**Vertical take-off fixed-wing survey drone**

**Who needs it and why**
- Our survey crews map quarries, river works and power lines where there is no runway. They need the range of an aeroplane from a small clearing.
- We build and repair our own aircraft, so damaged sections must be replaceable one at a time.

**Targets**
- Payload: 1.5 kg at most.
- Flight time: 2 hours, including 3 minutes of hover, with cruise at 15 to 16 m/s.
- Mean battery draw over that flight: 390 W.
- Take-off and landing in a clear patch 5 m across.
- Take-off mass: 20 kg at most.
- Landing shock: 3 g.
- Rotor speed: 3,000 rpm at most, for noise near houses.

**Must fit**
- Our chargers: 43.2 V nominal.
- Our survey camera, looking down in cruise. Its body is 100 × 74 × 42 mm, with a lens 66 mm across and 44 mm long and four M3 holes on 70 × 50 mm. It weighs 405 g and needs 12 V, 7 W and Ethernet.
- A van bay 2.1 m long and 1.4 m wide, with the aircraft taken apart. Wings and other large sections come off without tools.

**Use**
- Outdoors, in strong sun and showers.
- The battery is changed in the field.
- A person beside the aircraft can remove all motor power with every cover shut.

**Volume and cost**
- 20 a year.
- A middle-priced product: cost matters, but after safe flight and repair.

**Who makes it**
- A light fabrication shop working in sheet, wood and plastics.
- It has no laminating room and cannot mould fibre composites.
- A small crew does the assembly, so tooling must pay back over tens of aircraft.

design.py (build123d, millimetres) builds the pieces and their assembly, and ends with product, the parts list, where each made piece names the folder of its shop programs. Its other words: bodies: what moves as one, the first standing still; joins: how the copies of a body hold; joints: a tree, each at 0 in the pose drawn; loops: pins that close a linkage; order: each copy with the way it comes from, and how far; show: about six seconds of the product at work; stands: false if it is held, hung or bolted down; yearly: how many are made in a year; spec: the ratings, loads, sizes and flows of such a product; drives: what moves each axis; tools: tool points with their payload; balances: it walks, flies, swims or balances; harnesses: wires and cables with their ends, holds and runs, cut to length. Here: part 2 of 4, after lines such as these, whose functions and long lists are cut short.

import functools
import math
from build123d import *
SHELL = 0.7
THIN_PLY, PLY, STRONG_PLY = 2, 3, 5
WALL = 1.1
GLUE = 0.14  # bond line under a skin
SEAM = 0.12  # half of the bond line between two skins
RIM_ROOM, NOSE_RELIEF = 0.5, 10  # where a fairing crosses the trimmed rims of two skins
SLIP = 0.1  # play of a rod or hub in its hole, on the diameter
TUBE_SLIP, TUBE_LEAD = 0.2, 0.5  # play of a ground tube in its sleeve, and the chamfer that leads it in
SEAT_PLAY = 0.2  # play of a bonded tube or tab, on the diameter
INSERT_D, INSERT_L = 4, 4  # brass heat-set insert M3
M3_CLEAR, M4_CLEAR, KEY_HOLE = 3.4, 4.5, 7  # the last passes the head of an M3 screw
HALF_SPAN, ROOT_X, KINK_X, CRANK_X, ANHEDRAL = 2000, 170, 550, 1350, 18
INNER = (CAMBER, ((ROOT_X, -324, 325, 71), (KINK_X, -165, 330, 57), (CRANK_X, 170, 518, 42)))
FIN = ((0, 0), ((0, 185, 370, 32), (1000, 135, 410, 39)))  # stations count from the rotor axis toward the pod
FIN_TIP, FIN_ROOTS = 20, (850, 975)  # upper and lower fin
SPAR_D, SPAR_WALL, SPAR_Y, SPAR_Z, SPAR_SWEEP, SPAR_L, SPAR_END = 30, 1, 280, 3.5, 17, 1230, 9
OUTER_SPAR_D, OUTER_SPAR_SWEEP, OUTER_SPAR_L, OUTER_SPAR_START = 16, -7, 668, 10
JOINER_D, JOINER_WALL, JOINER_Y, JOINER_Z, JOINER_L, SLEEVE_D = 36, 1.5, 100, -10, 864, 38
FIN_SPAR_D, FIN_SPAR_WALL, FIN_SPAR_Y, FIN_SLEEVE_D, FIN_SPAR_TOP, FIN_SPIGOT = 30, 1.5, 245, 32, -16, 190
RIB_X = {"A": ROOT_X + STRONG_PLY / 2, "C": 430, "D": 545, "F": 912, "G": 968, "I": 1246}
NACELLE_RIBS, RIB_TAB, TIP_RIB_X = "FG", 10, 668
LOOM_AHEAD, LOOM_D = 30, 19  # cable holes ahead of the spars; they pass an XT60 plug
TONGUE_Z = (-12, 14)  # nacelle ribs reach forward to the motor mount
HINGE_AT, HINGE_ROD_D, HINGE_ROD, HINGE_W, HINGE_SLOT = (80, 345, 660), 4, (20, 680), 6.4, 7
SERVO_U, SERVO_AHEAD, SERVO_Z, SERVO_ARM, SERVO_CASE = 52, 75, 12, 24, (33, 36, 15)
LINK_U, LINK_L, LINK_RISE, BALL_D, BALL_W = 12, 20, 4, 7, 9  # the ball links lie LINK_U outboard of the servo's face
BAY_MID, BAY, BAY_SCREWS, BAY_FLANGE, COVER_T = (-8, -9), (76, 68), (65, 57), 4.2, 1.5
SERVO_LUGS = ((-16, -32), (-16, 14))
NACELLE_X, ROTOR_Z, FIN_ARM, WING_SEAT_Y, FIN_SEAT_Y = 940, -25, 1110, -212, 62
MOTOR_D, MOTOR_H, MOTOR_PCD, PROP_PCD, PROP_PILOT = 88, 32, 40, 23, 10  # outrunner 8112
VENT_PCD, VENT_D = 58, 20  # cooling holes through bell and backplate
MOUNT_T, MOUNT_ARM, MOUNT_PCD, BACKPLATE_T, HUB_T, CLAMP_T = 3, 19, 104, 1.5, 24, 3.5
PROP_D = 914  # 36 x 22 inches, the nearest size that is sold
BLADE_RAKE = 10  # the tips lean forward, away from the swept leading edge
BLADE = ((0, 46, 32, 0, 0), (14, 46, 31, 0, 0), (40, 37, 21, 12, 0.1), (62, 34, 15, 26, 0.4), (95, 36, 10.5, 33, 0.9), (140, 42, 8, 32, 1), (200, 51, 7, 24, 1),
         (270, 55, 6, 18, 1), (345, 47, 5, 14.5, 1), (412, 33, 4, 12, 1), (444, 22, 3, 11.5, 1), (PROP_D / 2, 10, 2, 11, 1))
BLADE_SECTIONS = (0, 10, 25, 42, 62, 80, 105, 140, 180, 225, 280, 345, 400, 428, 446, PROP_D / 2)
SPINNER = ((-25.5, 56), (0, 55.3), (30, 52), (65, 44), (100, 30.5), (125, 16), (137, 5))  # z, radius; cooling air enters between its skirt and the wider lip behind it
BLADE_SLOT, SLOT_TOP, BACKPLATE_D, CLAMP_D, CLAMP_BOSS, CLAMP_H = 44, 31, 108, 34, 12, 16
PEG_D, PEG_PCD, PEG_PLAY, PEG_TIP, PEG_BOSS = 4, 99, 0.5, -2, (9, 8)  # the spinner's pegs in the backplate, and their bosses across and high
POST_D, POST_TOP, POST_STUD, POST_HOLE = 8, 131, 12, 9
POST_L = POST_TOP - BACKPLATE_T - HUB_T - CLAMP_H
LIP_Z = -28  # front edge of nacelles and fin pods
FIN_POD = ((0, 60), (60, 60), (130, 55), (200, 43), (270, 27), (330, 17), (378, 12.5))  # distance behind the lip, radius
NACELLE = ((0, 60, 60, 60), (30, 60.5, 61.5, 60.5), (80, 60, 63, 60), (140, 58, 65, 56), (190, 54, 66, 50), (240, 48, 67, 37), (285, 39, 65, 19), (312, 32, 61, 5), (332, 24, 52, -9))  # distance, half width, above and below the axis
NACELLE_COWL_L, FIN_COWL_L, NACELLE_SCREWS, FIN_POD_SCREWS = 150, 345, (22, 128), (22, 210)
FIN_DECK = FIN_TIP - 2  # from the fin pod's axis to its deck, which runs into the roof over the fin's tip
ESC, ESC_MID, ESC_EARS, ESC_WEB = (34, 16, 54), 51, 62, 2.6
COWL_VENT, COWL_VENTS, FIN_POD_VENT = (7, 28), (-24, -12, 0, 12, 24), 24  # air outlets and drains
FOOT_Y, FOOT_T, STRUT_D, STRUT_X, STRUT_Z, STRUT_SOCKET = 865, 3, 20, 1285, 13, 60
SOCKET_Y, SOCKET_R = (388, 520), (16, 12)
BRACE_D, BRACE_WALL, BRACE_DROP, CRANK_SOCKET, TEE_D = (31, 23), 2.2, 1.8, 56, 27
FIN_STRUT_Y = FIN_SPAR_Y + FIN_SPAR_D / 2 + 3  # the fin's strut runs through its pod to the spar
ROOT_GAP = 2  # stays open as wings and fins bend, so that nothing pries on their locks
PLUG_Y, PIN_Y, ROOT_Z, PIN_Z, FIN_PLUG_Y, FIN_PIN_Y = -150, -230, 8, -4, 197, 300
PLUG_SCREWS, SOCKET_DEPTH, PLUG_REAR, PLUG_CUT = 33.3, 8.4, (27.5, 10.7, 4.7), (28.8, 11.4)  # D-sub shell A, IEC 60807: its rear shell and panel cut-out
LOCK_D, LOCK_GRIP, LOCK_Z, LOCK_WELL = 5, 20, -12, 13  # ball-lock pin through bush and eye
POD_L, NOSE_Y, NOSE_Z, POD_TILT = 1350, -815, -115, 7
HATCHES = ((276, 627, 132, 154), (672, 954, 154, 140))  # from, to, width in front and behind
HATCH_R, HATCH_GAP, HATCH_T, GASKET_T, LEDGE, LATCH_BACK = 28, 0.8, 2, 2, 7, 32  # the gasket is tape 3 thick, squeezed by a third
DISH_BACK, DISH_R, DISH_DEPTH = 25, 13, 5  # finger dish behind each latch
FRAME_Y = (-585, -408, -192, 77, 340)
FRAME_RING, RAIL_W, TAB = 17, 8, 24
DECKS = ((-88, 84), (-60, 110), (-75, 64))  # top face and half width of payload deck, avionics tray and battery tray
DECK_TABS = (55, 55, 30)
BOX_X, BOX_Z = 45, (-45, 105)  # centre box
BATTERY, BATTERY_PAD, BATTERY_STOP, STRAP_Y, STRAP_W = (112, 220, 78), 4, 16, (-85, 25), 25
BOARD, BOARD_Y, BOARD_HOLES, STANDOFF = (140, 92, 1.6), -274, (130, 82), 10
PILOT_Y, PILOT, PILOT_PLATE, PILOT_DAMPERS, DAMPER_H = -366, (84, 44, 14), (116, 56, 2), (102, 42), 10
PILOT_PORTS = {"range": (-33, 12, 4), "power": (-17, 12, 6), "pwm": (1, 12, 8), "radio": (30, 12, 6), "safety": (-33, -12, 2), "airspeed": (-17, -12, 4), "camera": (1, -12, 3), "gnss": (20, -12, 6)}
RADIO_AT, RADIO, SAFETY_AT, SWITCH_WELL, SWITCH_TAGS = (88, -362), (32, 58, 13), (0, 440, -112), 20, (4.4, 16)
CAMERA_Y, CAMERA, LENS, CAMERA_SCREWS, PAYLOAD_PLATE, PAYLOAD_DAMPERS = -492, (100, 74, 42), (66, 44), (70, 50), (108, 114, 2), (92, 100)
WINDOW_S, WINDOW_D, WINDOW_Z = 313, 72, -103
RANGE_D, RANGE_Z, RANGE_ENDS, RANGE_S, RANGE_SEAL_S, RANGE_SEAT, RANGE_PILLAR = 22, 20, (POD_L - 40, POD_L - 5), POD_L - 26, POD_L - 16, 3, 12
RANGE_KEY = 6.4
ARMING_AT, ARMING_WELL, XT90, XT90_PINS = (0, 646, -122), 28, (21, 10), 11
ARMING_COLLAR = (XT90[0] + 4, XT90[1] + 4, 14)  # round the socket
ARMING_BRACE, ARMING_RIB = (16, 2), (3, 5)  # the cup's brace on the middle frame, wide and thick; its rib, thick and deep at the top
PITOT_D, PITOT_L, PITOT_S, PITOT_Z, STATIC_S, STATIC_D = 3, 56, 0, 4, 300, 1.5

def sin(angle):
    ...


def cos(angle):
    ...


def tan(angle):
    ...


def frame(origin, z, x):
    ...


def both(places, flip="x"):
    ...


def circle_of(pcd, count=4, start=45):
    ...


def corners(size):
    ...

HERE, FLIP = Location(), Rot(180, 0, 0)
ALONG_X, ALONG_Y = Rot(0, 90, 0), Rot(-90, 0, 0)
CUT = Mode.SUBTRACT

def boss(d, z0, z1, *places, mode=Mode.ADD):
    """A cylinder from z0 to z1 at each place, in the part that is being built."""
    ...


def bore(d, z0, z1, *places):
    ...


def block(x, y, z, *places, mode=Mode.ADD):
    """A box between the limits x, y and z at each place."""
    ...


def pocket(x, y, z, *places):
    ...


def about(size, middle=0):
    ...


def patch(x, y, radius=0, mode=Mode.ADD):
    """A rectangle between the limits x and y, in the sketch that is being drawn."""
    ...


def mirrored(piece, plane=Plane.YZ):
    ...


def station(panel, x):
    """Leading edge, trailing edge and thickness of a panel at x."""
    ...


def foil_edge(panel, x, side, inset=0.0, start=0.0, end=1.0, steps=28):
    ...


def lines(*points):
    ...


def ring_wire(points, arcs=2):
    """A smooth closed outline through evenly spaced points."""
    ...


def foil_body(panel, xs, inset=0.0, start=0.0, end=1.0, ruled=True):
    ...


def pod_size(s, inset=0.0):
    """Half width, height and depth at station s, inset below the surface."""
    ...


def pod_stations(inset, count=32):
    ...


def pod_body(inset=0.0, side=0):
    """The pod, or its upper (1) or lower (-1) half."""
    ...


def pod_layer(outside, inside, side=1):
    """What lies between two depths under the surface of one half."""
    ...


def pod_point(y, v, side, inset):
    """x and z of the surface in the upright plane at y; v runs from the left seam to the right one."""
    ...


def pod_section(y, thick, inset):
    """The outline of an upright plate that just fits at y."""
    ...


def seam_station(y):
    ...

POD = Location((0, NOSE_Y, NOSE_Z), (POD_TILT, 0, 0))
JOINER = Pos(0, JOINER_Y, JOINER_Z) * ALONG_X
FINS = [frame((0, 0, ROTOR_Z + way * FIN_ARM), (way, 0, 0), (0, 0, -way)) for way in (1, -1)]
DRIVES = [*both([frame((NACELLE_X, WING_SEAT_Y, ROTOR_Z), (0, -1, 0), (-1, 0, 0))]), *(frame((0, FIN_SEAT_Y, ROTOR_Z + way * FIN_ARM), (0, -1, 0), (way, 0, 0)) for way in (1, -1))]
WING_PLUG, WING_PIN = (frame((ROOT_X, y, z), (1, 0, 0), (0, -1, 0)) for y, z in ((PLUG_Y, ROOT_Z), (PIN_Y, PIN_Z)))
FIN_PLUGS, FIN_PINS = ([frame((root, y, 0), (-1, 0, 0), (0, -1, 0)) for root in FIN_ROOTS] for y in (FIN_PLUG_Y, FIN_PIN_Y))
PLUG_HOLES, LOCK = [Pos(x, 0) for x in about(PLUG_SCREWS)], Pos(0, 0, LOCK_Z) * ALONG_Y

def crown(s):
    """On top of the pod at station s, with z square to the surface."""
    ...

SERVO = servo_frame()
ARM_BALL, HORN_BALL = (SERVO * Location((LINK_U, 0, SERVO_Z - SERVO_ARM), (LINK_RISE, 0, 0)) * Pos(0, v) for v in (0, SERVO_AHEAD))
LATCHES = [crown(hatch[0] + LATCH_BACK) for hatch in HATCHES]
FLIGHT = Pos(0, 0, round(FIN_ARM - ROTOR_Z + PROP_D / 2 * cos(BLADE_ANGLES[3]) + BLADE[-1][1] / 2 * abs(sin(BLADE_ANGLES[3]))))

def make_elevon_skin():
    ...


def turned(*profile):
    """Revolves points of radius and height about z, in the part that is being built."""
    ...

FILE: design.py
# ================================================================ nacelles and fin pods, drawn about the motor
def behind_lip(distance):
    return LIP_Z - distance


@functools.cache
def nacelle_body(inset):
    sections = []
    for distance, half, above, below in NACELLE:
        lean = 1 + 0.5 * (distance / NACELLE[-1][0]) ** 3
        a, b = half - inset * lean, (above + below) / 2 - inset * lean
        points = [(a * sin(22.5 * k), (below - above) / 2 + b * cos(22.5 * k), behind_lip(distance)) for k in range(16)]
        sections.append(ring_wire(points))
    return Solid.make_loft(sections)


@functools.cache
def nacelle_shell():
    outer, inner = (nacelle_body(inset).faces().sort_by(Axis.Z) for inset in (0, WALL))
    return Solid(Shell([*outer[1:-1], *inner[1:-1], *(Face(outer[k].outer_wire(), [inner[k].outer_wire()]) for k in (0, -1))]))


@functools.cache
def fin_pod_body(outside, inside=None, angle=360):
    """The fin pod from one depth under its surface to another, or to the axis."""
    curves = [Edge.make_spline([(0, r - inset, behind_lip(d)) for d, r in FIN_POD]) for inset in (outside, inside) if inset is not None]
    outer, inner = (curves + lines((0, 0, LIP_Z), (0, 0, behind_lip(FIN_POD[-1][0]))))[:2]
    return Solid.revolve(Face(Wire([outer, *lines(outer @ 1, inner @ 1), inner, *lines(inner @ 0, outer @ 0)])), angle, Axis.Z)


@functools.cache
def cowl_screws(wing, y=7):
    """On the flanks, y inside the cowl's edge, with z out of the surface."""
    body, places = nacelle_body(0) if wing else fin_pod_body(0), []
    for distance in NACELLE_SCREWS if wing else FIN_POD_SCREWS:
        point, normal = max(body.find_intersection_points(Axis((0, y, behind_lip(distance)), (1, 0, 0))), key=lambda hit: hit[0].X)
        places += [frame((way * point.X, y, point.Z), (way * normal.X, 0, normal.Z), (0, 1, 0)) for way in (1, -1)]
    return places


ESC_HOLES = [Pos(0, -ESC[1], behind_lip(d)) * ALONG_Y for d in about(ESC_EARS, ESC_MID)]


def drive_fittings(wing):
    """Ring for the motor mount, cross webs for the speed controller and lugs for the cowl"""
    face, screws = -MOTOR_H - MOUNT_T, cowl_screws(wing)
    rim, body = FIN_POD[0][1], nacelle_body if wing else fin_pod_body
    with BuildSketch(Plane.XY.offset(face)) as ring:
        Circle(rim + WALL)
        patch(about(130), (-GLUE, 70), mode=CUT)
        Circle(rim - WALL - 0.4)
        Circle(MOUNT_PCD / 2 - 3, mode=CUT)
    add(extrude(ring.sketch, -2.5, mode=Mode.PRIVATE) & body(0.5))  # its rim lies in the shell's wall
    with BuildPart(mode=Mode.PRIVATE) as cheeks:  # carry the two mount bosses that lie under the cowl
        with BuildSketch(Plane.YZ):
            Polygon((-2, face - 1), (-2, face - 72), (39, face - 7), (39, face - 1), align=None)
        extrude(amount=rim, both=True)
        boss(2 * rim - 5.2, face - 80, face, mode=Mode.INTERSECT)
        bore(2 * rim - 8.4, face - 80, face)
    add(cheeks.part)
    boss(9, face - 8, face, *circle_of(MOUNT_PCD))
    bore(INSERT_D, face - 8, face, *circle_of(MOUNT_PCD))
    for at in ESC_HOLES:
        web = Solid.make_box(140, 70, ESC_WEB, Plane((-70, -ESC[1] - 70, at.position.Z - ESC_WEB / 2)))
        add(web & body(0.5))
    front, back = face - 1.5, screws[-1].position.Z
    add((Solid.make_box(140, 1.5, front - back, Plane((-70, -2.2, back))) & body(0.5)) - body(5.5))  # stiffens the edge under the cowl
    boss(8, -9, 0, *ESC_HOLES)
    bore(INSERT_D, -7, 0, *ESC_HOLES)
    bore(24, behind_lip(90), behind_lip(18), Pos(0, -41))  # cooling air
    block((-9, 0), about(9), (-5, -2.4), *screws)
    block(about(7), about(9), (-5, -0.7), *cowl_screws(wing, -4))
    boss(8.4, -8, -2.2, *screws)
    bore(INSERT_D, -8, -2.2, *screws)


def cowl_fittings(wing):
    screws = cowl_screws(wing)
    boss(9, -2.2, -0.85, *screws)
    bore(6.4, -0.9, 2, *screws)
    bore(M3_CLEAR, -3, 0, *screws)


def nose_relief(panel, span, d, at):
    """Room for the skins' rims along a leading edge."""
    near, far = (Vector(x, station(panel, x)[0] + d / 2 - RIM_ROOM) for x in span)
    bore(d, 0, (far - near).length, at * frame(near, far - near, (0, 0, 1)))


@functools.cache
def make_nacelle():
    to_motor = DRIVES[0].inverse()
    with BuildPart() as nacelle:
        add(nacelle_shell())
        add(to_motor * saddle_body(), mode=CUT)
        nose_relief(INNER, about(160, NACELLE_X), NOSE_RELIEF, to_motor)
        pocket(about(130), (-GLUE, 70), (behind_lip(NACELLE_COWL_L), 0))
        drive_fittings(True)
        for k in NACELLE_RIBS:
            pocket(about(PLY + 0.3, RIB_X[k]), (WING_SEAT_Y - LIP_Z + 15.5, -30), (TONGUE_Z[0] - 0.15, TONGUE_Z[1] + 0.15), to_motor)
    return nacelle.part


def saddle_body():
    """The room that the wing sweeps as a nacelle is pushed on over its leading edge."""
    sections = []
    for x in about(160, NACELLE_X):
        top, bottom = foil_edge(INNER, x, 1, -GLUE, 0, 0.49), foil_edge(INNER, x, -1, -GLUE, 0, 0.63)
        aft = [Vector(x, station(INNER, x)[1], (edge @ 1).Z) for edge in (top, bottom)]
        sections.append(Wire([top, *lines(top @ 1, *aft, bottom @ 1), bottom, *lines(bottom @ 0, top @ 0)]))
    return Solid.make_loft(sections, True)


def make_nacelle_cowl():
    with BuildPart() as cowl:
        add(nacelle_shell())
        block(about(130), (0, 70), (behind_lip(NACELLE_COWL_L - 0.3), 0), mode=Mode.INTERSECT)
        cowl_fittings(True)
        with BuildSketch(Plane.XZ):
            for x in COWL_VENTS:
                patch(about(COWL_VENT[0], x), about(COWL_VENT[1], behind_lip(NACELLE_COWL_L - 22)), 2.5)
        extrude(amount=-70, mode=CUT)
    return cowl.part


def make_fin_pod():
    to_motor = DRIVES[2].inverse() * FINS[0]
    spar = to_motor * Pos(0, FIN_SPAR_Y, 0) * ALONG_X
    tail, floor = behind_lip(FIN_POD[-1][0]), FIN_SEAT_Y - FIN_STRUT_Y
    with BuildPart() as pod:
        add(fin_pod_body(0, WALL))
        pocket(about(130), (-GLUE, 70), (behind_lip(FIN_COWL_L), 0))
        deck = Solid.make_box(140, WALL, ESC_HOLES[0].position.Z - spar.position.Z, Plane((-70, -FIN_DECK - WALL, spar.position.Z)))
        add(deck & fin_pod_body(0.5))  # closes the half shell to a box that takes the motor's torque to the spar
        drive_fittings(False)
        add((to_motor * foil_body(FIN, (FIN_DECK, 70), -GLUE - 1.3)) & fin_pod_body(0.5))  # the fin's tip is bonded into this pocket
        boss(FIN_SPAR_D + 7, FIN_SPAR_TOP - 2, FIN_TIP - 1, spar)
        boss(TEE_D, floor - 45, FIN_SEAT_Y - FIN_SPAR_Y)
        add(fin_pod_body(0.5).split(Plane.XY.offset(behind_lip(FIN_COWL_L + 4)), Keep.BOTTOM))
        block(about(3), (-FIN_TIP + 1, 0), (floor - 44, FIN_SEAT_Y - FIN_SPAR_Y))
        add(to_motor * foil_body(FIN, (FIN_TIP - 0.3, 80), -GLUE - 0.07, 0, 1.002), mode=CUT)
        nose_relief(FIN, (FIN_TIP - 0.5, 80), NOSE_RELIEF / 2, to_motor)
        bore(FIN_SPAR_D + SEAT_PLAY, FIN_SPAR_TOP, FIN_TIP, spar)
        bore(LOOM_D, 0, FIN_TIP, to_motor * Pos(0, FIN_SPAR_Y - LOOM_AHEAD, 0) * ALONG_X)
        bore(STRUT_D + SEAT_PLAY, tail, floor)
        for way in (1, -1):
            bore(FIN_POD_VENT, 30, 60, Pos(0, 0, behind_lip(180)) * Rot(0, 0, 180 + way * 60) * ALONG_Y)
    return pod.part


def make_fin_pod_cowl():
    with BuildPart() as cowl:
        add(fin_pod_body(0, WALL, 180), rotation=(0, 0, -90))
        split(bisect_by=Plane.XY.offset(behind_lip(FIN_COWL_L - 0.3)))
        cowl_fittings(False)
    return cowl.part


def make_motor_mount():
    with BuildPart() as mount:
        with BuildSketch() as cross:
            for angle in (45, 135):
                SlotOverall(MOUNT_PCD + 11, MOUNT_ARM, rotation=angle)
            fillet([v for v in cross.vertices() if math.hypot(v.X, v.Y) < 15], 22)
            Circle(9, mode=CUT)
            with Locations(*circle_of(MOTOR_PCD)):
                Circle(M4_CLEAR / 2, mode=CUT)
            with Locations(*circle_of(MOUNT_PCD)):
                Circle(M3_CLEAR / 2, mode=CUT)
        extrude(amount=MOUNT_T)
    return mount.part


# ================================================================ propellers and spinners
def blade_row(r):
    """BLADE at any radius, on curves that pass through its rows and never overshoot them."""
    rates = [[(q - p) / (b[0] - a[0]) for p, q in zip(a, b)] for a, b in zip(BLADE, BLADE[1:])]
    slopes = [[0] * 5, *([2 * p * q / (p + q) if p * q > 0 else 0 for p, q in zip(a, b)] for a, b in zip(rates, rates[1:])), rates[-1]]
    k = max(i for i, row in enumerate(BLADE[:-1]) if row[0] <= r)
    h = BLADE[k + 1][0] - BLADE[k][0]
    t = (r - BLADE[k][0]) / h
    return [(1 + 2 * t) * (1 - t) ** 2 * a + t * (1 - t) ** 2 * h * p + t * t * (3 - 2 * t) * b + t * t * (t - 1) * h * q for a, b, p, q in zip(BLADE[k], BLADE[k + 1], slopes[k], slopes[k + 1])][1:]


def blade_wire(x):
    chord, thick, angle, share = blade_row(x)
    points = []
    for k in range(16):
        c, s = cos(22.5 * k), sin(22.5 * k)
        y, z = chord / 2 * c, thick / 2 * s * (1 + 0.4 * share * c) / (1 + 0.07 * share) + 0.025 * share * chord * s * s
        points.append((x, y * cos(angle) - z * sin(angle), HUB_T / 2 + BLADE_RAKE * (2 * x / PROP_D) ** 3 + y * sin(angle) + z * cos(angle)))
    return ring_wire(points, 1)


def blade_body():
    return Solid.make_loft([blade_wire(x) for x in BLADE_SECTIONS])


def blades_body():
    """Two blades, root to root, between the faces of the hub."""
    blade = blade_body().split(Plane.XY).split(Plane.XY.offset(HUB_T), Keep.BOTTOM)
    return blade.fuse(blade.rotate(Axis.Z, 180), tol=0.002)


@functools.cache
def make_propeller():
    """Pressed carbon, bought balanced. It turns anticlockwise seen from ahead; its mirror image on the fins cancels the torque."""
    with BuildPart() as propeller:
        add(blades_body())
        bore(PROP_PILOT + SLIP, 0, HUB_T)
        bore(M3_CLEAR, 0, HUB_T, *circle_of(PROP_PCD))
    return propeller.part


def spinner_body(inset, inner=None):
    outer = Edge.make_spline([(0, r - inset, z) for z, r in SPINNER])
    core = Edge.make_spline([(0, r - inner * (1 + (max(z, 0) / 160) ** 3), z) for z, r in SPINNER]) if inner else Edge.make_line((0, 0, SPINNER[0][0]), (0, 0, SPINNER[-1][0]))
    return Solid.revolve(Face(Wire([outer, *lines(outer @ 1, core @ 1), core, *lines(core @ 0, outer @ 0)])), 360, Axis.Z)


def make_spinner():
    tip = SPINNER[-1][0]
    with BuildPart() as spinner:
        add(spinner_body(0, WALL))
        turned((0, POST_TOP), (10.5, POST_TOP), (4.2, tip), (0, tip))
        turned((BACKPLATE_D / 2 - 2, BACKPLATE_T), (BACKPLATE_D / 2 + 0.6, BACKPLATE_T), (BACKPLATE_D / 2 + 0.3, BACKPLATE_T + 4), (BACKPLATE_D / 2 - 2, BACKPLATE_T + 1.5))
        for x in (-BACKPLATE_D / 2 - 2, 26):  # with the blade roots, these vanes pump air through the motor and out of the slots
            add(Rot(0, 0, 90) * (Solid.make_box(30, WALL, SLOT_TOP - 2, Plane((x, -WALL / 2, BACKPLATE_T + 0.5))) & spinner_body(0.5)))
        boss(PEG_BOSS[0], BACKPLATE_T, BACKPLATE_T + PEG_BOSS[1], *circle_of(PEG_PCD + 1))
        boss(PEG_D, PEG_TIP, BACKPLATE_T, *circle_of(PEG_PCD))  # keep the slotted skirt from flying open
        chamfer(spinner.edges().filter_by(GeomType.CIRCLE).filter_by_position(Axis.Z, *about(0.1, PEG_TIP)), 0.8)
        bore(M4_CLEAR, POST_TOP, tip)
        with BuildSketch(Plane.YZ):
            patch(about(BLADE_SLOT), (-50, SLOT_TOP), 9)
        extrude(amount=70, both=True, mode=CUT)
    return spinner.part


def make_slot_filler():
    """Closes the spinner's slot behind a blade; it grips the backplate's rim."""
    with BuildPart() as filler:
        add(spinner_body(0, WALL))
        turned((BACKPLATE_D / 2 - 5, -1.5), (BACKPLATE_D / 2 + 0.7, -1.5), (BACKPLATE_D / 2 + 0.7, 3), (BACKPLATE_D / 2 - 5, 3))
        block((0, 70), about(BLADE_SLOT - 0.8), (-30, 2.9), mode=Mode.INTERSECT)
        bore(BACKPLATE_D + SLIP, -0.05, BACKPLATE_T + 0.05)
    return filler.part


def make_backplate():
    with BuildPart() as plate:
        with BuildSketch():
            Circle(BACKPLATE_D / 2)
            Circle((PROP_PILOT + SEAT_PLAY) / 2, mode=CUT)
            with Locations(*circle_of(PROP_PCD)):
                Circle(M3_CLEAR / 2, mode=CUT)
            screw_holes(circle_of(VENT_PCD + 4, 6), VENT_D + 6)
            screw_holes(circle_of(PEG_PCD), PEG_D + PEG_PLAY)
        extrude(amount=BACKPLATE_T)
    return plate.part


def make_clamp_plate():
    with BuildPart() as plate:
        for d, top in ((CLAMP_D, CLAMP_T), (CLAMP_BOSS, CLAMP_H)):
            boss(d, 0, top)
            chamfer(plate.edges().sort_by(Axis.Z)[-1], 0.5)
        bore(6, 0, CLAMP_H)  # M6
        bore(M3_CLEAR, 0, CLAMP_T, *circle_of(PROP_PCD))
    return plate.part


def make_spinner_post():
    floor = POST_L - POST_HOLE
    with BuildPart() as post:
        turned((0, -POST_STUD), (2.3, -POST_STUD), (3, -POST_STUD + 0.7), (3, -2), (2.3, -2), (2.3, 0), (POST_D / 2, 0), (POST_D / 2, POST_L),
               (2, POST_L), (2, floor), (1.65, floor), (1.65, floor - 3), (0, floor - 4))  # M6 stud, M4 hole
    return post.part


# ================================================================ pod shells and hatches
def hatch_outline(k, grow=0.0):
    front, back, *widths = HATCHES[k]
    a, b = (w / 2 + grow for w in widths)
    with BuildSketch() as outline:
        Polygon((-a, front - grow), (a, front - grow), (b, back + grow), (-b, back + grow), align=None)
        fillet(outline.vertices(), HATCH_R + grow)
    return outline.sketch


def pod_holes(side):
    """Drilled holes: a place just outside the shell whose z points in, and the diameter"""
    to_pod, holes = POD.inverse(), []
    for way in (1, -1):
        holes.append((to_pod * frame((way * 125, JOINER_Y, JOINER_Z + 2), (-way, 0, 0), (0, 0, -side)), SLEEVE_D + 6))
        if side > 0:
            holes.append((to_pod * frame((way * 140, PLUG_Y, ROOT_Z), (-way, 0, 0), (0, 0, 1)), 32))
    for y, d in ((FIN_SPAR_Y, FIN_SLEEVE_D + 1), (FIN_PLUG_Y, 25)):
        holes.append((to_pod * frame((0, y, pod_point(y, 0.5, side, 0).Y + side * 8), (0, 0, -side), (1, 0, 0)), d))
    if side > 0:
        holes += [(frame((0, -2, PITOT_Z - PITOT_D / 2), (0, 1, 0), (0, 0, 1)), 2 * PITOT_D + 0.5), (frame((0, POD_L + 2, RANGE_Z), (0, -1, 0), (0, 0, 1)), RANGE_D + 2)]
    else:  # safety switch, arming plug, the rangefinder's screw, and a static port in each flank for barometer and airspeed sensor
        holes += [(Pos(*SAFETY_AT) * Pos(0, 0, -16), SWITCH_WELL), (Pos(*ARMING_AT) * Pos(0, 0, -16), ARMING_WELL), (RANGE_SCREW * Pos(0, 0, -55), RANGE_KEY)]
        holes += [(frame((way * (pod_size(STATIC_S)[0] + 1), STATIC_S, -14), (-way, 0, 0), (0, 0, 1)), STATIC_D) for way in (1, -1)]
    return holes


def shell_cutouts(side):
    with BuildSketch() as cutouts:
        if side > 0:
            add([hatch_outline(k) for k in range(len(HATCHES))])
        else:
            with Locations((0, WINDOW_S)):
                Circle(WINDOW_D / 2)
    return cutouts.sketch


def make_pod_shell(side):
    with BuildPart() as shell:
        add(pod_layer(0, SHELL, side))
        extrude(shell_cutouts(side), 250, both=True, mode=CUT)
        for at, d in pod_holes(side):
            bore(d, 0, 30, at)
    return shell.part


def hatch_layer(k, outside, inside, grow, hole=None):
    """A piece of the pod's top between two depths, inside one outline of a hatch and outside another."""
    outline = hatch_outline(k, grow).face()
    if hole is not None:
        outline = Face(outline.outer_wire(), [hatch_outline(k, hole).face().outer_wire()])
    return pod_layer(outside, inside) & Solid.extrude(outline, (0, 0, 250))


def hatch_strip(outside, inside, x, s):
    return pod_layer(outside, inside) & Solid.make_box(x[1] - x[0], s[1] - s[0], 250, Plane((x[0], s[0], 0)))


HATCH_RIBS = (about(96), ())  # keep the flatter front hatch down on its gasket
RIM_DEPTH, RIM_LIP, LATCH_LUG = HATCH_T + GASKET_T + 1.3, (21, 15), (-14, -8)


def make_hatch(k):
    front, back = HATCHES[k][:2]
    with BuildPart() as hatch:
        add(hatch_layer(k, 0, HATCH_T, -HATCH_GAP))
        boss(24, -4, -1, LATCHES[k])
        dish = crown(front + LATCH_BACK + DISH_BACK)
        boss(2 * DISH_R - 4, -DISH_DEPTH - 1.2, -1, dish)
        with Locations(dish * Pos(0, 0, DISH_R - DISH_DEPTH) * Rot(0, -90, 0)):
            Sphere(DISH_R, mode=CUT)
        bore(18.4, -1.2, 2, LATCHES[k])
        bore(12.2, -5, 0, LATCHES[k])
        block(about(20), (-4, 0), (-RIM_DEPTH - 2, -1.2), crown(back - LEDGE - 2))
        add(hatch_strip(RIM_DEPTH + 0.1, RIM_DEPTH + 3, about(22), (back - LEDGE - 7, back - 3)))  # hooks under the rim's ledge
        for x in HATCH_RIBS[k]:
            add(hatch_strip(1, 19, about(1.8, x), (front + 40, back - 30)))
    return hatch.part


def make_hatch_rim(k):
    with BuildPart() as rim:
        add(hatch_layer(k, SHELL + GLUE, RIM_LIP[k], LEDGE, -LEDGE))
        add(hatch_layer(k, RIM_DEPTH, RIM_LIP[k] + 4, LEDGE - 2), mode=CUT)  # leaves a lip that stiffens the opening
        block(about(18), (-LATCH_BACK - 3, -LATCH_BACK + 4), (LATCH_LUG[0], -2), LATCHES[k])
        block(about(18), (-LATCH_BACK, 0), LATCH_LUG, LATCHES[k])  # carries the latch's receptacle
        boss(18, *LATCH_LUG, LATCHES[k])
        bore(12 + SEAT_PLAY, *LATCH_LUG, LATCHES[k])
        add(hatch_layer(k, -8, HATCH_T + GASKET_T, 0), mode=CUT)
    return rim.part


def make_hatch_gasket(k):
    with BuildPart() as gasket:
        add(hatch_layer(k, HATCH_T, HATCH_T + GASKET_T, -1.5, -6.5))
    return gasket.part


def make_window_bezel():
    with BuildPart() as bezel:
        at = Pos(0, WINDOW_S)
        boss(WINDOW_D + 9, -130, WINDOW_Z + 2, at)
        add(pod_body(SHELL + GLUE, -1), mode=Mode.INTERSECT)
        bore(WINDOW_D, -130, 0, at)
        bore(WINDOW_D + 6, WINDOW_Z, 0, at)
    return bezel.part


def make_switch_cup():
    """Sinks the safety switch into the belly, where it is pressed with the hatches shut"""
    at = Pos(*SAFETY_AT)
    with BuildPart() as cup:
        boss(SWITCH_WELL + 6, -20, PLY, at)
        add(pod_body(SHELL + GLUE, -1), mode=Mode.INTERSECT)
        bore(SWITCH_WELL, -20, 0, at)
        bore(7.3, 0, PLY, at)
    return cup.part


def make_arming_cup():
    """Holds the socket of the arming plug in the belly, where it is pulled with the hatches shut; its brace takes the plug's force to the middle frame"""
    at, level = Pos(*ARMING_AT), POD.inverse()
    face, top = FRAME_Y[2] + PLY / 2 + GLUE, DECKS[2][0] - PLY - 1
    back = face + ARMING_BRACE[1]
    foot, shoulder = ((POD * at * Pos(0, -ARMING_COLLAR[1] / 2, z)).position for z in (-20, ARMING_COLLAR[2]))
    with BuildPart() as cup:
        boss(ARMING_WELL + 12, -20, 2, at)
        block(about(ARMING_COLLAR[0]), about(ARMING_COLLAR[1]), (0, ARMING_COLLAR[2]), at)
        block(about(ARMING_BRACE[0]), (face, back), (foot.Z, top), level)
        with BuildSketch(level * Plane.YZ.location):
            Polygon((back, foot.Z), (foot.Y, foot.Z), (shoulder.Y, shoulder.Z), (back + ARMING_RIB[1], top), (back, top), align=None)
        extrude(amount=ARMING_RIB[0] / 2, both=True)
        add(pod_body(SHELL + GLUE, -1), mode=Mode.INTERSECT)
        bore(ARMING_WELL, -20, 0, at)
        pocket(about(XT90[0] + SEAT_PLAY), about(XT90[1] + SEAT_PLAY), (0, ARMING_COLLAR[2]), at)
    return cup.part


RANGE_AXIS, RANGE_SCREW = Pos(0, 0, RANGE_Z) * ALONG_Y, Pos(0, RANGE_S)


def make_rangefinder_holder():
    """The rangefinder slides in from the tail, and is held by one screw from below"""
    with BuildPart() as holder:
        boss(RANGE_D + 6.5, RANGE_S - 8, POD_L, RANGE_AXIS)
        block(about(18), about(15, RANGE_S), (STRONG_PLY / 2, RANGE_Z))
        boss(RANGE_PILLAR, -60, RANGE_SEAT, RANGE_SCREW)
        add(pod_body(SHELL + GLUE / 2), mode=Mode.INTERSECT)
        bore(RANGE_D + 0.3, RANGE_ENDS[0], POD_L, Pos(0, 0, 0.15) * RANGE_AXIS)
        bore(RANGE_D + 3.2, *about(2.7, RANGE_SEAL_S), RANGE_AXIS)  # squeezes the O-ring by a fifth
        bore(RANGE_KEY, -60, RANGE_SEAT, RANGE_SCREW)
        bore(M3_CLEAR, 0, RANGE_Z, RANGE_SCREW)
    return holder.part


def make_window():
    with BuildPart() as window:
        boss(WINDOW_D + 5, 0, 2)
    return window.part


# ================================================================ the pod's frame, all
def bay(k):
    """From the back of frame k to the front of the next."""
    return FRAME_Y[k] + PLY / 2, FRAME_Y[k + 1] - PLY / 2


def through_frames(k):
    return bay(k)[0] - PLY, bay(k)[1] + PLY


BOX_TABS = (-20, 75)
WALL_Z = (DECKS[2][0] - 14, DECKS[2][0] + 42)


def make_frame(k):
    y = FRAME_Y[k]
    decks = [d for d in (k - 1, k) if 0 <= d < len(DECKS)]
    with BuildSketch() as windows:
        add(pod_section(y, 0, FRAME_RING))
        if decks:
            patch(about(300), (min(DECKS[d][0] for d in decks) - 12, max(DECKS[d][0] for d in decks) + 6), mode=CUT)
        if k == 0:
            patch(about(44), (DECKS[0][0], 100), mode=CUT)  # post for the satellite receiver
        if k >= 3:
            for x in about(2 * BOX_X + PLY):
                patch(about(20, x), (-200, 200), mode=CUT)
            for z in BOX_Z:
                patch(about(2 * BOX_X), about(20, z), mode=CUT)
        if k == 3:
            for x in about(160):
                patch(about(60, x), (86, 120), mode=CUT)  # ties the ring to the centre box
    with BuildPart() as plate:
        with BuildSketch(Plane.XZ):
            add(pod_section(y, PLY, SHELL + GLUE))
            add([face for face in windows.faces() if face.area > 500], mode=CUT)
            if k in (1, 3):  # open under the hatches
                patch(about(190), ((20, BOX_Z[1] + 10)[k // 2], 300), mode=CUT)
            if k == 3:
                for x in about(160):
                    patch(about(46, x), (102, 120), mode=CUT)  # for the lip of the hatch's rim
            for d in decks:
                for x in about(2 * DECK_TABS[d]):
                    patch(about(TAB + SEAT_PLAY, x), about(PLY + SEAT_PLAY, DECKS[d][0] - PLY / 2), mode=CUT)
            if k >= 3:
                for x in about(2 * BOX_X + PLY):
                    for z in BOX_TABS:
                        patch(about(PLY + SEAT_PLAY, x), about(TAB + SEAT_PLAY, z), mode=CUT)
                for z in BOX_Z:
                    patch(about(TAB + SEAT_PLAY), about(PLY + SEAT_PLAY, z), mode=CUT)
            if k in (1, 2, 4):  # the seam rails pass here
                seam = pod_point(y, 0, 1, SHELL + RAIL_W + 1)
                for way in (1, -1):
                    patch(about(30, way * (seam.X + 15)), about(STRONG_PLY + 0.8, seam.Y - SEAM), mode=CUT)
        extrude(amount=PLY / 2, both=True)
    return plate.part


def deck_outline(k):
    patch(about(2 * DECKS[k][1]), bay(k))
    for x in about(2 * DECK_TABS[k]):
        patch(about(TAB, x), through_frames(k))


def screw_holes(places, d=M3_CLEAR):
    with Locations(*places):
        Circle(d / 2, mode=CUT)


BOARD_POSTS = [Pos(0, BOARD_Y) * at for at in corners(BOARD_HOLES)]

PILOT_POSTS = [Pos(0, PILOT_Y) * at for at in corners(PILOT_DAMPERS)]
PAYLOAD_POSTS = [Pos(0, CAMERA_Y) * at for at in corners(PAYLOAD_DAMPERS)]
AERIAL_PORTS = [Pos(x, -24) for x in about(16)]


def make_payload_deck():
    with BuildPart() as deck:
        with BuildSketch():
            deck_outline(0)
            patch(about(CAMERA[0] + 10), about(CAMERA[1] + 8, CAMERA_Y), 5, CUT)
            screw_holes(PAYLOAD_POSTS)
        extrude(amount=-PLY)
    return deck.part


def make_avionics_tray():
    with BuildPart() as tray:
        with BuildSketch():
            deck_outline(1)
            patch(about(104), about(66, BOARD_Y), 8, CUT)
            patch(about(76), about(44, PILOT_Y), 8, CUT)
            screw_holes([*BOARD_POSTS, *PILOT_POSTS])
        extrude(amount=-PLY)
    return tray.part


def make_battery_tray():
    with BuildPart() as tray:
        with BuildSketch():
            deck_outline(2)
            for y in STRAP_Y:
                for x in about(BATTERY[0] + 1):
                    patch(about(4, x), about(STRAP_W + 2, y), 1, CUT)
            for y in (-147, -30):
                patch(about(70), about(66, y), 10, CUT)
        extrude(amount=-PLY)
    return tray.part


def make_battery_wall():
    with BuildPart() as wall:
        with BuildSketch(Plane.YZ):
            patch(bay(2), WALL_Z)
            for y in (-142, -58, 26):
                patch(about(64, y), about(20, DECKS[2][0] + 20), 8, CUT)
        extrude(amount=THIN_PLY / 2, both=True)
    return wall.part


def make_battery_stop():
    with BuildPart() as stop:
        block(about(2 * DECKS[2][1] - SEAT_PLAY), (-STRONG_PLY, 0), (0, BATTERY_STOP))
    return stop.part


def make_box_side():
    with BuildPart() as side:
        with BuildSketch(Plane.YZ):
            patch(bay(3), (BOX_Z[0] - PLY / 2, BOX_Z[1] + PLY / 2))
            for z in BOX_TABS:
                patch(through_frames(3), about(TAB, z))
            screw_holes([Pos(JOINER_Y, JOINER_Z)], SLEEVE_D + SEAT_PLAY)
            for y in (182, 280):
                patch(about(80, y), (BOX_Z[0] + 22, BOX_Z[1] - 22), 20, CUT)
        extrude(amount=PLY / 2, both=True)
    return side.part


def make_box_plate():
    with BuildPart() as plate:
        with BuildSketch():
            patch(about(2 * BOX_X), bay(3))
            patch(about(TAB), through_frames(3))
            screw_holes([Pos(0, FIN_SPAR_Y)], FIN_SLEEVE_D + SEAT_PLAY)
            patch(about(54), (105, FIN_PLUG_Y + 18), 12, CUT)
            patch(about(54), (FIN_SPAR_Y + 30, bay(3)[1] - 18), 12, CUT)
        extrude(amount=PLY / 2, both=True)
    return plate.part


def seam_outline(inset):
    points = [(pod_size(s, inset)[0], s) for s in pod_stations(inset, 48)]
    left, right = (Edge.make_spline([(way * x, s) for x, s in points]) for way in (1, -1))
    return Face(Wire([left, *lines(left @ 1, right @ 1), right, *lines(right @ 0, left @ 0)]))


def make_seam_rail(which):
    """Both pod shells are bonded to these, along their seam."""
    lean = STRONG_PLY / 2 * tan(POD_TILT) + 0.05
    span = {"nose": (-5, seam_station(FRAME_Y[0] - PLY / 2) - lean), "side": (seam_station(bay(0)[0]) + lean, seam_station(bay(2)[1]) - lean), "tail": (seam_station(JOINER_Y + 26), POD_L + 5)}[which]
    with BuildSketch() as opening:
        add(seam_outline(SHELL + RAIL_W))
        patch(about(300), (40, RANGE_S - 16), mode=Mode.INTERSECT)
    with BuildPart() as rail:
        with BuildSketch():
            add(seam_outline(SHELL + GLUE))
            add(opening.sketch, mode=CUT)
            patch((0 if which == "side" else -200, 200), span, mode=Mode.INTERSECT)
            if which == "tail":
                screw_holes([RANGE_SCREW], RANGE_PILLAR + 0.3)
        extrude(amount=STRONG_PLY / 2, both=True)
    return rail.part


def make_pilot_plate():
    with BuildPart() as plate:
        with BuildSketch():
            RectangleRounded(*PILOT_PLATE[:2], 6)
            RectangleRounded(56, 24, 6, mode=CUT)
            screw_holes(corners(PILOT_DAMPERS))
        extrude(amount=PILOT_PLATE[2])
    return plate.part


def make_payload_plate():
    with BuildPart() as plate:
        with BuildSketch():
            RectangleRounded(*PAYLOAD_PLATE[:2], 7)
            RectangleRounded(54, 86, 8, mode=CUT)
            screw_holes([*corners(PAYLOAD_DAMPERS), *corners(CAMERA_SCREWS)])
        extrude(amount=PAYLOAD_PLATE[2])
    return plate.part


GNSS_FOOT = Pos(0, FRAME_Y[0] - PLY / 2, -62)
GNSS_SEAT = Location((0, -20, 20), (45, 0, 0))  # sees the sky in hover and in cruise


def make_gnss_bracket():
    with BuildPart() as bracket:
        with BuildSketch(Plane.YZ):
            Polygon((0, 0), (0, 40), (-40, 0), align=None)
            Polygon((-1.6, 1.6), (-1.6, 36), (-36, 1.6), align=None, mode=CUT)
        extrude(amount=18, both=True)
    return bracket.part


def make_battery_pad():
    with BuildPart() as pad:
        block(about(18), about(BATTERY[2] - 12), (0, BATTERY_PAD))
    return pad.part


def make_power_board():
    with BuildPart() as board:
        with BuildSketch():
            Rectangle(*BOARD[:2])
            screw_holes(corners(BOARD_HOLES), 3.2)
        extrude(amount=BOARD[2])
    return board.part


# ================================================================ bought parts
def make_tube(d, inside, length, lead=0):
    with BuildPart() as tube:
        boss(d, 0, length)
        if lead:
            chamfer(tube.edges().filter_by(GeomType.CIRCLE), lead)
        if inside:
            bore(inside, 0, length)
    return tube.part


def make_foot():
    with BuildPart() as foot:
        boss(STRUT_D + 3, -20, FOOT_T)
        fillet(foot.edges().sort_by(Axis.Z)[-1], 4)
        bore(STRUT_D - 0.5, -20, 0)  # stretched over the strut
    return foot.part


def make_motor_base():
    with BuildPart() as base:
        boss(76, -MOTOR_H, -MOTOR_H + 5)
        bore(16, -MOTOR_H, -MOTOR_H + 5, *circle_of(54, 4, 0)[2:], Pos(27, 0))
        boss(33, -MOTOR_H, -8)
        bore(28, -MOTOR_H, -8)
        bore(4, -MOTOR_H, -MOTOR_H + 5, *circle_of(MOTOR_PCD))
    return base.part


def make_motor_stator():
    with BuildPart() as stator:
        boss(81, -23, -11)  # lamination stack
        boss(78, -25.5, -8.5)  # coils
        bore(33, -30, 0)
        pocket((-5, 7), about(1.4), (-30, 0), *circle_of(70, 36))
    return stator.part


def make_motor_bell():
    with BuildPart() as bell:
        turned((0, -MOTOR_H + 0.5), (7.47, -MOTOR_H + 0.5), (7.47, -7), (16, -7), (16, -4), (40.8, -4), (40.8, -26), (MOTOR_D / 2, -26), (MOTOR_D / 2, -3),
               (MOTOR_D / 2 - 1, -2), (17, -2), (17, 0), (PROP_PILOT / 2, 0), (PROP_PILOT / 2, 9.5), (PROP_PILOT / 2 - 0.5, 10), (0, 10))
        bore(VENT_D, -5, 0, *circle_of(VENT_PCD, 6))
        bore(3, -7, 0, *circle_of(PROP_PCD))
    return bell.part


ESC_PORTS = {"motor": (0, 42, 19.4, 8.4, 8), "power": (-6, 68, 15.8, 8.3, 8), "signal": (10, 68, 4.2, 4.6, 3)}  # x, distance behind the lip, and the socket's sizes


def make_speed_controller():
    with BuildPart() as case:
        block(about(ESC[0]), (-ESC[1], 0), about(ESC[2], behind_lip(ESC_MID)))
        block(about(12), (-ESC[1], -ESC[1] + 2), about(ESC_EARS + 8, behind_lip(ESC_MID)))
        for x in about(ESC[0]):
            for y in (-13, -9.5, -6, -2.5):  # cooling fins
                pocket(about(4, x), about(1.8, y), (-150, 0))
        for x, distance, wide, long, deep in ESC_PORTS.values():
            pocket(about(wide, x), (-deep, 0), about(long, behind_lip(distance)))
        x, distance, *_, deep = ESC_PORTS["power"]
        boss(3.5, -deep, -0.5, *[Pos(pin, 0, behind_lip(distance)) * ALONG_Y for pin in about(7.2, x)])  # XT60 pins
        bore(M3_CLEAR, -1, 3, *ESC_HOLES)
    return case.part


def make_servo_case():
    long, wide, thick = SERVO_CASE
    with BuildPart() as case:
        block((-long, 0), about(wide, BAY_MID[1]), about(thick))
        fillet(case.edges().filter_by(Axis.X), 1.5)
        block(about(9, SERVO_LUGS[0][0]), about(54, BAY_MID[1]), about(2))
        bore(3.2, -2, 2, *[Pos(*at) for at in SERVO_LUGS])
        bore(6, -8, 0, ALONG_X)
        pocket((-long, 5 - long), about(8.4, BAY_MID[1]), about(5))  # JST PH socket
    return case.part


def make_servo_output():
    """The splined shaft with its clamped aluminium arm."""
    face = LINK_U - BALL_W / 2
    with BuildPart() as output:
        boss(5.9, -7.9, face, ALONG_X)
        with BuildSketch(Plane.YZ.offset(face)):
            Circle(5.5)
            with Locations((0, -SERVO_ARM / 2)):
                SlotCenterToCenter(SERVO_ARM, 7, rotation=90)
            screw_holes([Pos(0, -SERVO_ARM)], 3)
        extrude(amount=-4)
    return output.part


def make_link_ball():
    with BuildPart() as ball:
        Sphere(BALL_D / 2)
        boss(4.6, *about(BALL_W))
        bore(3.1, *about(BALL_W))
    return ball.part


def make_ball_link():
    with BuildPart() as link:
        boss(BALL_D + 3, -2, 2)
        boss(5.6, 4, LINK_L, ALONG_Y)
        Sphere(BALL_D / 2 + 0.04, mode=CUT)
        bore(3, 8, LINK_L, ALONG_Y)
    return link.part


def make_root_plug():
    with BuildPart() as plug:
        block(about(39.1), about(12.5), (-1, 0))
        block(about(26.2), about(9.4), (-7, -1))
        block(about(PLUG_REAR[0]), about(PLUG_REAR[1]), (0, PLUG_REAR[2]))
        block(about(22), about(7), (0, 8))  # solder cups
        pocket(about(25), about(8.2), (-7, -1))
        bore(3.1, -1, 0, *PLUG_HOLES)
    return plug.part


def make_root_socket():
    """Its float bushes, which let it find the plug, are drawn as part of the flange"""
    with BuildPart() as socket:
        block(about(39.1), about(12.5), (-SOCKET_DEPTH, -SOCKET_DEPTH + 1))
        block(about(24.6), about(7.8), (-SOCKET_DEPTH, -1.3))
        block(about(PLUG_REAR[0]), about(PLUG_REAR[1]), (-SOCKET_DEPTH - PLUG_REAR[2], -SOCKET_DEPTH))
        block(about(22), about(7), (-SOCKET_DEPTH - 8, -SOCKET_DEPTH))  # solder cups
        bore(3.1, -20, 0, *PLUG_HOLES)
    return socket.part


def make_root_gasket():
    """Tape 3 thick round the socket's well; the root rib squeezes it by a third."""
    with BuildPart() as gasket:
        with BuildSketch():
            RectangleRounded(53, 27, 8)
            RectangleRounded(43, 17, 3, mode=CUT)
        extrude(amount=-ROOT_GAP)
    return gasket.part


def make_ball_lock_pin():
    """Its balls let go only while the button is pressed; spindle and spring are left undrawn"""
    r, tip = LOCK_D / 2, -LOCK_GRIP - 6
    with BuildPart() as pin:
        turned((0, tip), (r - 0.75, tip), (r, tip + 0.75), (r, 0), (4.5, 0), (4.5, 18), (6, 20), (6, 24), (3, 24), (3, 27), (0, 27))
        with Locations(*[(0, y, -LOCK_GRIP - 0.8) for y in about(LOCK_D - 1)]):
            Sphere(0.8)
    return pin.part


XT90_CONTACTS = [Pos(x, 0) for x in about(XT90_PINS)]


def xt90_mouth(at):
    """The shroud and pins of an XT90, sunk under the face at z = 0."""
    pocket(about(XT90[0] - 2), about(XT90[1] - 2), (-10, 0), at)
    boss(4.5, -10, -1, *[at * pin for pin in XT90_CONTACTS])


def make_arming_socket():
    with BuildPart() as socket:
        block(about(XT90[0]), about(XT90[1]), (0, 16))
        boss(6, 16, 21, *XT90_CONTACTS)
        xt90_mouth(FLIP)
    return socket.part


def make_arming_plug():
    """Its wire loop closes the battery's positive lead, and is its handle."""
    with BuildPart() as plug:
        with Locations(Pos(0, 0, -32) * ALONG_Y):
            Torus(14, 2.7)
        block(about(XT90[0]), about(XT90[1]), (-23, 0))
        block(about(XT90[0] - 2.1), about(XT90[1] - 2.1), (0, 9.8))
        bore(4.5, 0, 10, *XT90_CONTACTS)
    return plug.part


def make_latch_housing():
    with BuildPart() as housing:
        turned((4.05, -7.5), (6, -7.5), (6, -1.2), (9, -1.2), (9, 0.4), (8, 1.2), (6.05, 1.2), (6.05, -0.2), (4.05, -0.2))
    return housing.part


def make_latch_stud():
    pin = LATCH_LUG[0] - 1.85
    with BuildPart() as stud:
        turned((0, pin - 2), (2, pin - 2), (2, -7), (4, -7), (4, -0.15), (6, -0.15), (6, 1.6), (5, 2.4), (0, 2.4))
        pocket(about(1.6), about(14), (0.9, 3))  # coin slot
        boss(1.6, *about(7.6), Pos(0, 0, pin) * ALONG_X)
    return stud.part


def make_latch_receptacle():
    """The stud's cross pin passes its slot and is turned under it. Spring, cam and detent are left undrawn"""
    low, high = LATCH_LUG
    with BuildPart() as receptacle:
        turned((2.1, low - 1), (7.5, low - 1), (7.5, low), (6, low), (6, high), (4.2, high), (4.2, low + 1), (2.1, low + 1))
        pocket(about(2), about(8), (low - 1, high))
    return receptacle.part


def gh_socket(x, y, pins, top):
    """A JST GH socket, sunk into the top of a case."""
    pocket(about(1.25 * pins + 1.7, x), about(4.6, y), (top - 3, top))


def case_body(size, radius):
    with BuildSketch() as outline:
        RectangleRounded(*size[:2], radius)
    extrude(outline.sketch, size[2])


BATTERY_PORT = Pos(0, 14 - BATTERY[1] / 2, BATTERY[2])


def make_battery():
    with BuildPart() as pack:
        block(about(BATTERY[0]), about(BATTERY[1]), (0, BATTERY[2]))
        fillet(pack.edges().filter_by(Axis.Y), 6)
        block(about(96), about(22), (BATTERY[2], BATTERY[2] + 7))  # lifting loop
        pocket(about(84), about(22), (BATTERY[2], BATTERY[2] + 5))
        pocket(about(XT90[0] + 0.3), about(XT90[1] + 0.3), (-10, 0), BATTERY_PORT)
        boss(4.5, -10, -1, *[BATTERY_PORT * pin for pin in XT90_CONTACTS])
    return pack.part


def make_strap():
    with BuildPart() as strap:
        with BuildSketch(Plane.XZ) as loop:
            patch(about(BATTERY[0] + 3), (-PLY - 1.5, BATTERY[2] + 1.5))
            fillet(loop.vertices().group_by(Axis.Y)[-1], 7.5)
            patch(about(BATTERY[0]), (0, BATTERY[2]), 6, CUT)
            patch(about(BATTERY[0]), (-PLY, 20), mode=CUT)
        extrude(amount=STRAP_W / 2, both=True)
    return strap.part


def make_flight_controller():
    with BuildPart() as case:
        case_body(PILOT, 4)
        for x, y, pins in PILOT_PORTS.values():
            gh_socket(x, y, pins, PILOT[2])
    return case.part


def make_radio():
    with BuildPart() as case:
        case_body(RADIO, 2)
        gh_socket(0, 20, 6, RADIO[2])
        gh_socket(0, -8, 4, RADIO[2])  # Ethernet
        boss(2, RADIO[2], RADIO[2] + 1.2, *AERIAL_PORTS)  # U.FL
    return case.part


def make_antenna():
    with BuildPart() as antenna:
        case_body((14, 90, 1.2), 2)
    return antenna.part


def make_gnss():
    with BuildPart() as puck:
        boss(54, 0, 15)
        fillet(puck.edges().sort_by(Axis.Z)[-1], 4)
    return puck.part


def make_airspeed_sensor():
    with BuildPart() as case:
        case_body((18, 26, 9), 2)
        gh_socket(0, 7, 4, 9)
        boss(PITOT_D, -18, -12, Pos(0, 0, 5) * ALONG_Y)
    return case.part


def make_rangefinder():
    with BuildPart() as case:
        boss(RANGE_D, *RANGE_ENDS, RANGE_AXIS)
        bore(RANGE_D - 4, RANGE_ENDS[1] - 2, POD_L, RANGE_AXIS)
        bore(3, 0, RANGE_Z - 5, RANGE_SCREW)
        pocket(about(6.7), about(6, RANGE_ENDS[0]), about(4.6, RANGE_Z))  # JST GH socket
    return case.part


def make_o_ring(d, cord):
    with BuildPart() as ring:
        Torus((d + cord) / 2, cord / 2)
    return ring.part


def make_camera():
    with BuildPart() as camera:
        case_body((*CAMERA[:2], -CAMERA[2]), 5)
        boss(LENS[0], -CAMERA[2] - LENS[1], -CAMERA[2])
        bore(LENS[0] - 16, -CAMERA[2] - LENS[1], -CAMERA[2] - LENS[1] + 3)
        bore(3, -6, 0, *corners(CAMERA_SCREWS))
        gh_socket(-10, 24, 3, 0)
        gh_socket(10, 24, 2, 0)
        gh_socket(10, 8, 4, 0)  # Ethernet
    return camera.part


def make_push_switch():
    with BuildPart() as switch:
        turned((0, -12), (4.75, -12), (4.75, -PLY), (3.5, -PLY), (3.5, 4), (2, 4), (2, 9), (0, 9))
        block(about(1.6), about(0.6), (-SWITCH_TAGS[1], -12), *[Pos(x, 0) for x in about(SWITCH_TAGS[0])])
    return switch.part


def make_insert():
    with BuildPart() as insert:
        boss(INSERT_D, -INSERT_L, 0)
        bore(3, -INSERT_L, 0)
    return insert.part


def hex_socket(across, top, depth):
    with BuildSketch(Plane.XY.offset(top)) as socket:
        RegularPolygon(across / 2, 6, major_radius=False)
    extrude(socket.sketch, -depth, mode=CUT)


def make_cap_screw(d, length):
    head, key = {3: (5.5, 2.5), 4: (7, 3)}[d]  # ISO 4762
    with BuildPart() as screw:
        boss(d, -length, 0)
        boss(head, 0, d)
        hex_socket(key, d, d / 2)
    return screw.part


@functools.cache
def make_button_screw(d, length):
    head, high, key = {3: (5.7, 1.65, 2), 4: (7.6, 2.2, 2.5)}[d]  # ISO 7380
    with BuildPart() as screw:
        boss(d, -length, 0)
        boss(head, 0, high)
        fillet(screw.edges().sort_by(Axis.Z)[-1], 0.85 * high)
        hex_socket(key, high, 0.6 * high)
    return screw.part


def make_tapping_screw():
    with BuildPart() as screw:
        turned((0, -13), (0.3, -13), (1.45, -10.7), (1.45, 0), (2.75, 0), (2.75, 1.4), (1.8, 2.4), (0, 2.4))
        hex_socket(2, 2.4, 1.2)
    return screw.part


def make_nut(d, across, high, collar=0):
    with BuildPart() as nut:
        with BuildSketch():
            RegularPolygon(across / 2, 6, major_radius=False)
        extrude(amount=high)
        if collar:
            boss(0.9 * across, high, collar)
        bore(d, 0, high + collar)
    return nut.part


# ================================================================ where everything sits
def each(frames, *places):
    return [frame * at for frame in frames for at in places]


def lifted(places, z, turn=HERE):
    return [at * Pos(0, 0, z) * turn for at in places]


def placed(piece, places):
    return [FLIGHT * at * piece for at in places]


PLUGS = [*both([WING_PLUG]), *(fin * at for fin, at in zip(FINS, FIN_PLUGS))]
PINS = [*both([WING_PIN]), *(fin * at for fin, at in zip(FINS, FIN_PINS))]
COWL_SCREWS = each(DRIVES[:2], *cowl_screws(True)) + each(DRIVES[2:], *cowl_screws(False))
MOUNT_SCREWS = each(DRIVES, *circle_of(MOUNT_PCD))
BAY_HOLES = both(each([SERVO * Pos(*BAY_MID)], *corners(BAY_SCREWS)))
LUG_HOLES = both([SERVO * Pos(*at) for at in SERVO_LUGS])
ARM_BALLS, HORN_BALLS = (both([at * ALONG_X]) for at in (ARM_BALL, HORN_BALL))
WING_STRUT_Y = SOCKET_Y[1] - STRUT_SOCKET
STRUTS = [*both([Pos(STRUT_X, 0, STRUT_Z) * ALONG_Y]), *(fin * ALONG_Y for fin in FINS)]
PAYLOAD_DECK, AVIONICS_TRAY, BATTERY_TRAY = (Pos(0, 0, deck[0]) for deck in DECKS)
POSTS = each([AVIONICS_TRAY], *BOARD_POSTS, *PILOT_POSTS) + each([PAYLOAD_DECK], *PAYLOAD_POSTS)
PILOT_AT = AVIONICS_TRAY * Pos(0, PILOT_Y, DAMPER_H + PILOT_PLATE[2])
CAMERA_AT = PAYLOAD_DECK * Pos(0, CAMERA_Y, DAMPER_H)
BATTERY_AT = BATTERY_TRAY * Pos(0, bay(2)[1] - BATTERY_PAD - BATTERY[1] / 2)
AIRSPEED_AT = PAYLOAD_DECK * Pos(-70, -510)
ANTENNAS = [frame((0, bay(0)[0], -22), (0, 1, 0), (1, 0, 0)), frame((0, bay(0)[1], -71), (0, -1, 0), (0, 0, 1))]  # one upright, one across
LATCH_AT, SWITCH_AT = each([POD], *LATCHES), POD * Pos(*SAFETY_AT) * FLIP
# bought carbon tubes: outside, inside, length, and the lead-in of those that slide
TUBES = {
    "Main spar": (SPAR_D, SPAR_D - 2 * SPAR_WALL, SPAR_L),
    "Outer spar": (OUTER_SPAR_D, OUTER_SPAR_D - 2, OUTER_SPAR_L),
    "Wing joiner": (JOINER_D, JOINER_D - 2 * JOINER_WALL, JOINER_L, TUBE_LEAD),
    "Wing sleeve": (SLEEVE_D, JOINER_D + TUBE_SLIP, RIB_X["C"] + STRONG_PLY / 2 - ROOT_X),
    "Centre sleeve": (SLEEVE_D, JOINER_D + TUBE_SLIP, 2 * (ROOT_X - ROOT_GAP)),
    "Upper fin spar": (FIN_SPAR_D, FIN_SPAR_D - 2 * FIN_SPAR_WALL, FIN_ROOTS[0] + FIN_SPIGOT - FIN_SPAR_TOP, TUBE_LEAD),
    "Lower fin spar": (FIN_SPAR_D, FIN_SPAR_D - 2 * FIN_SPAR_WALL, FIN_ROOTS[1] + FIN_SPIGOT - FIN_SPAR_TOP, TUBE_LEAD),
    "Fin sleeve": (FIN_SLEEVE_D, FIN_SPAR_D + TUBE_SLIP, 2 * (FIN_ARM - ROOT_GAP) - sum(FIN_ROOTS)),
    "Wing strut": (STRUT_D, STRUT_D - 2, FOOT_Y - FOOT_T - WING_STRUT_Y),
    "Fin strut": (STRUT_D, STRUT_D - 2, FOOT_Y - FOOT_T - FIN_STRUT_Y),
    "Hinge rod": (HINGE_ROD_D, 0, HINGE_ROD[1] - HINGE_ROD[0]),
}

if __name__ == "__main__":
    tube = {name: make_tube(*size) for name, size in TUBES.items()}
    insert, short_screw, screw = make_insert(), make_button_screw(3, 6), make_button_screw(3, 8)
    elevon_under = mirrored(make_elevon_skin(), Plane.XY)
    assembly = Compound(children=[
        FLIGHT * POD * make_pod_shell(1),  # Upper pod shell-1
        FLIGHT * POD * make_pod_shell(-1),  # Lower pod shell-1
        FLIGHT * POD * make_hatch(0),  # Front hatch-1
        FLIGHT * POD * make_hatch(1),  # Rear hatch-1
        FLIGHT * POD * make_hatch_rim(0),  # Front hatch rim-1
        FLIGHT * POD * make_hatch_rim(1),  # Rear hatch rim-1
        FLIGHT * POD * make_hatch_gasket(0),  # Front hatch gasket-1
        FLIGHT * POD * make_hatch_gasket(1),  # Rear hatch gasket-1
        *placed(make_latch_housing(), LATCH_AT),  # Latch housing
        *placed(make_latch_stud(), LATCH_AT),  # Latch stud
        *placed(make_nut(12, 16, 3), lifted(LATCH_AT, -7)),  # Latch nut
        *placed(make_latch_receptacle(), LATCH_AT),  # Latch receptacle
        FLIGHT * POD * make_window_bezel(),  # Window bezel-1
        FLIGHT * POD * Pos(0, WINDOW_S, WINDOW_Z) * make_window(),  # Camera window-1
        FLIGHT * Pos(0, FRAME_Y[0]) * make_frame(0),  # Nose frame-1
        FLIGHT * Pos(0, FRAME_Y[1]) * make_frame(1),  # Payload frame-1
        FLIGHT * Pos(0, FRAME_Y[2]) * make_frame(2),  # Middle frame-1
        FLIGHT * Pos(0, FRAME_Y[3]) * make_frame(3),  # Main frame-1
        FLIGHT * Pos(0, FRAME_Y[4]) * make_frame(4),  # Tail frame-1
        FLIGHT * PAYLOAD_DECK * make_payload_deck(),  # Payload deck-1
        FLIGHT * AVIONICS_TRAY * make_avionics_tray(),  # Avionics tray-1
        FLIGHT * BATTERY_TRAY * make_battery_tray(),  # Battery tray-1
        *placed(make_battery_wall(), both([Pos(DECKS[2][1] + THIN_PLY / 2, 0)])),  # Battery wall
        FLIGHT * BATTERY_AT * Pos(0, -BATTERY[1] / 2 - 0.1) * make_battery_stop(),  # Battery stop-1
        *placed(make_box_side(), both([Pos(BOX_X + PLY / 2, 0)])),  # Centre box side
        *placed(make_box_plate(), [Pos(0, 0, z) for z in BOX_Z]),  # Centre box plate
        FLIGHT * POD * make_seam_rail("nose"),  # Nose rail-1
        *placed(make_seam_rail("side"), both([POD], "z")),  # Side rail
        FLIGHT * POD * make_seam_rail("tail"),  # Tail rail-1
        FLIGHT * JOINER * Pos(0, 0, ROOT_GAP - ROOT_X) * tube["Centre sleeve"],  # Centre sleeve-1
        FLIGHT * FINS[0] * Pos(FIN_ROOTS[0] + ROOT_GAP, FIN_SPAR_Y) * ALONG_X * tube["Fin sleeve"],  # Fin sleeve-1
        FLIGHT * JOINER * Pos(0, 0, -JOINER_L / 2) * tube["Wing joiner"],  # Wing joiner-1
        FLIGHT * BATTERY_AT * make_battery(),  # Battery-1
        *placed(make_strap(), [BATTERY_TRAY * Pos(0, y) for y in STRAP_Y]),  # Battery strap
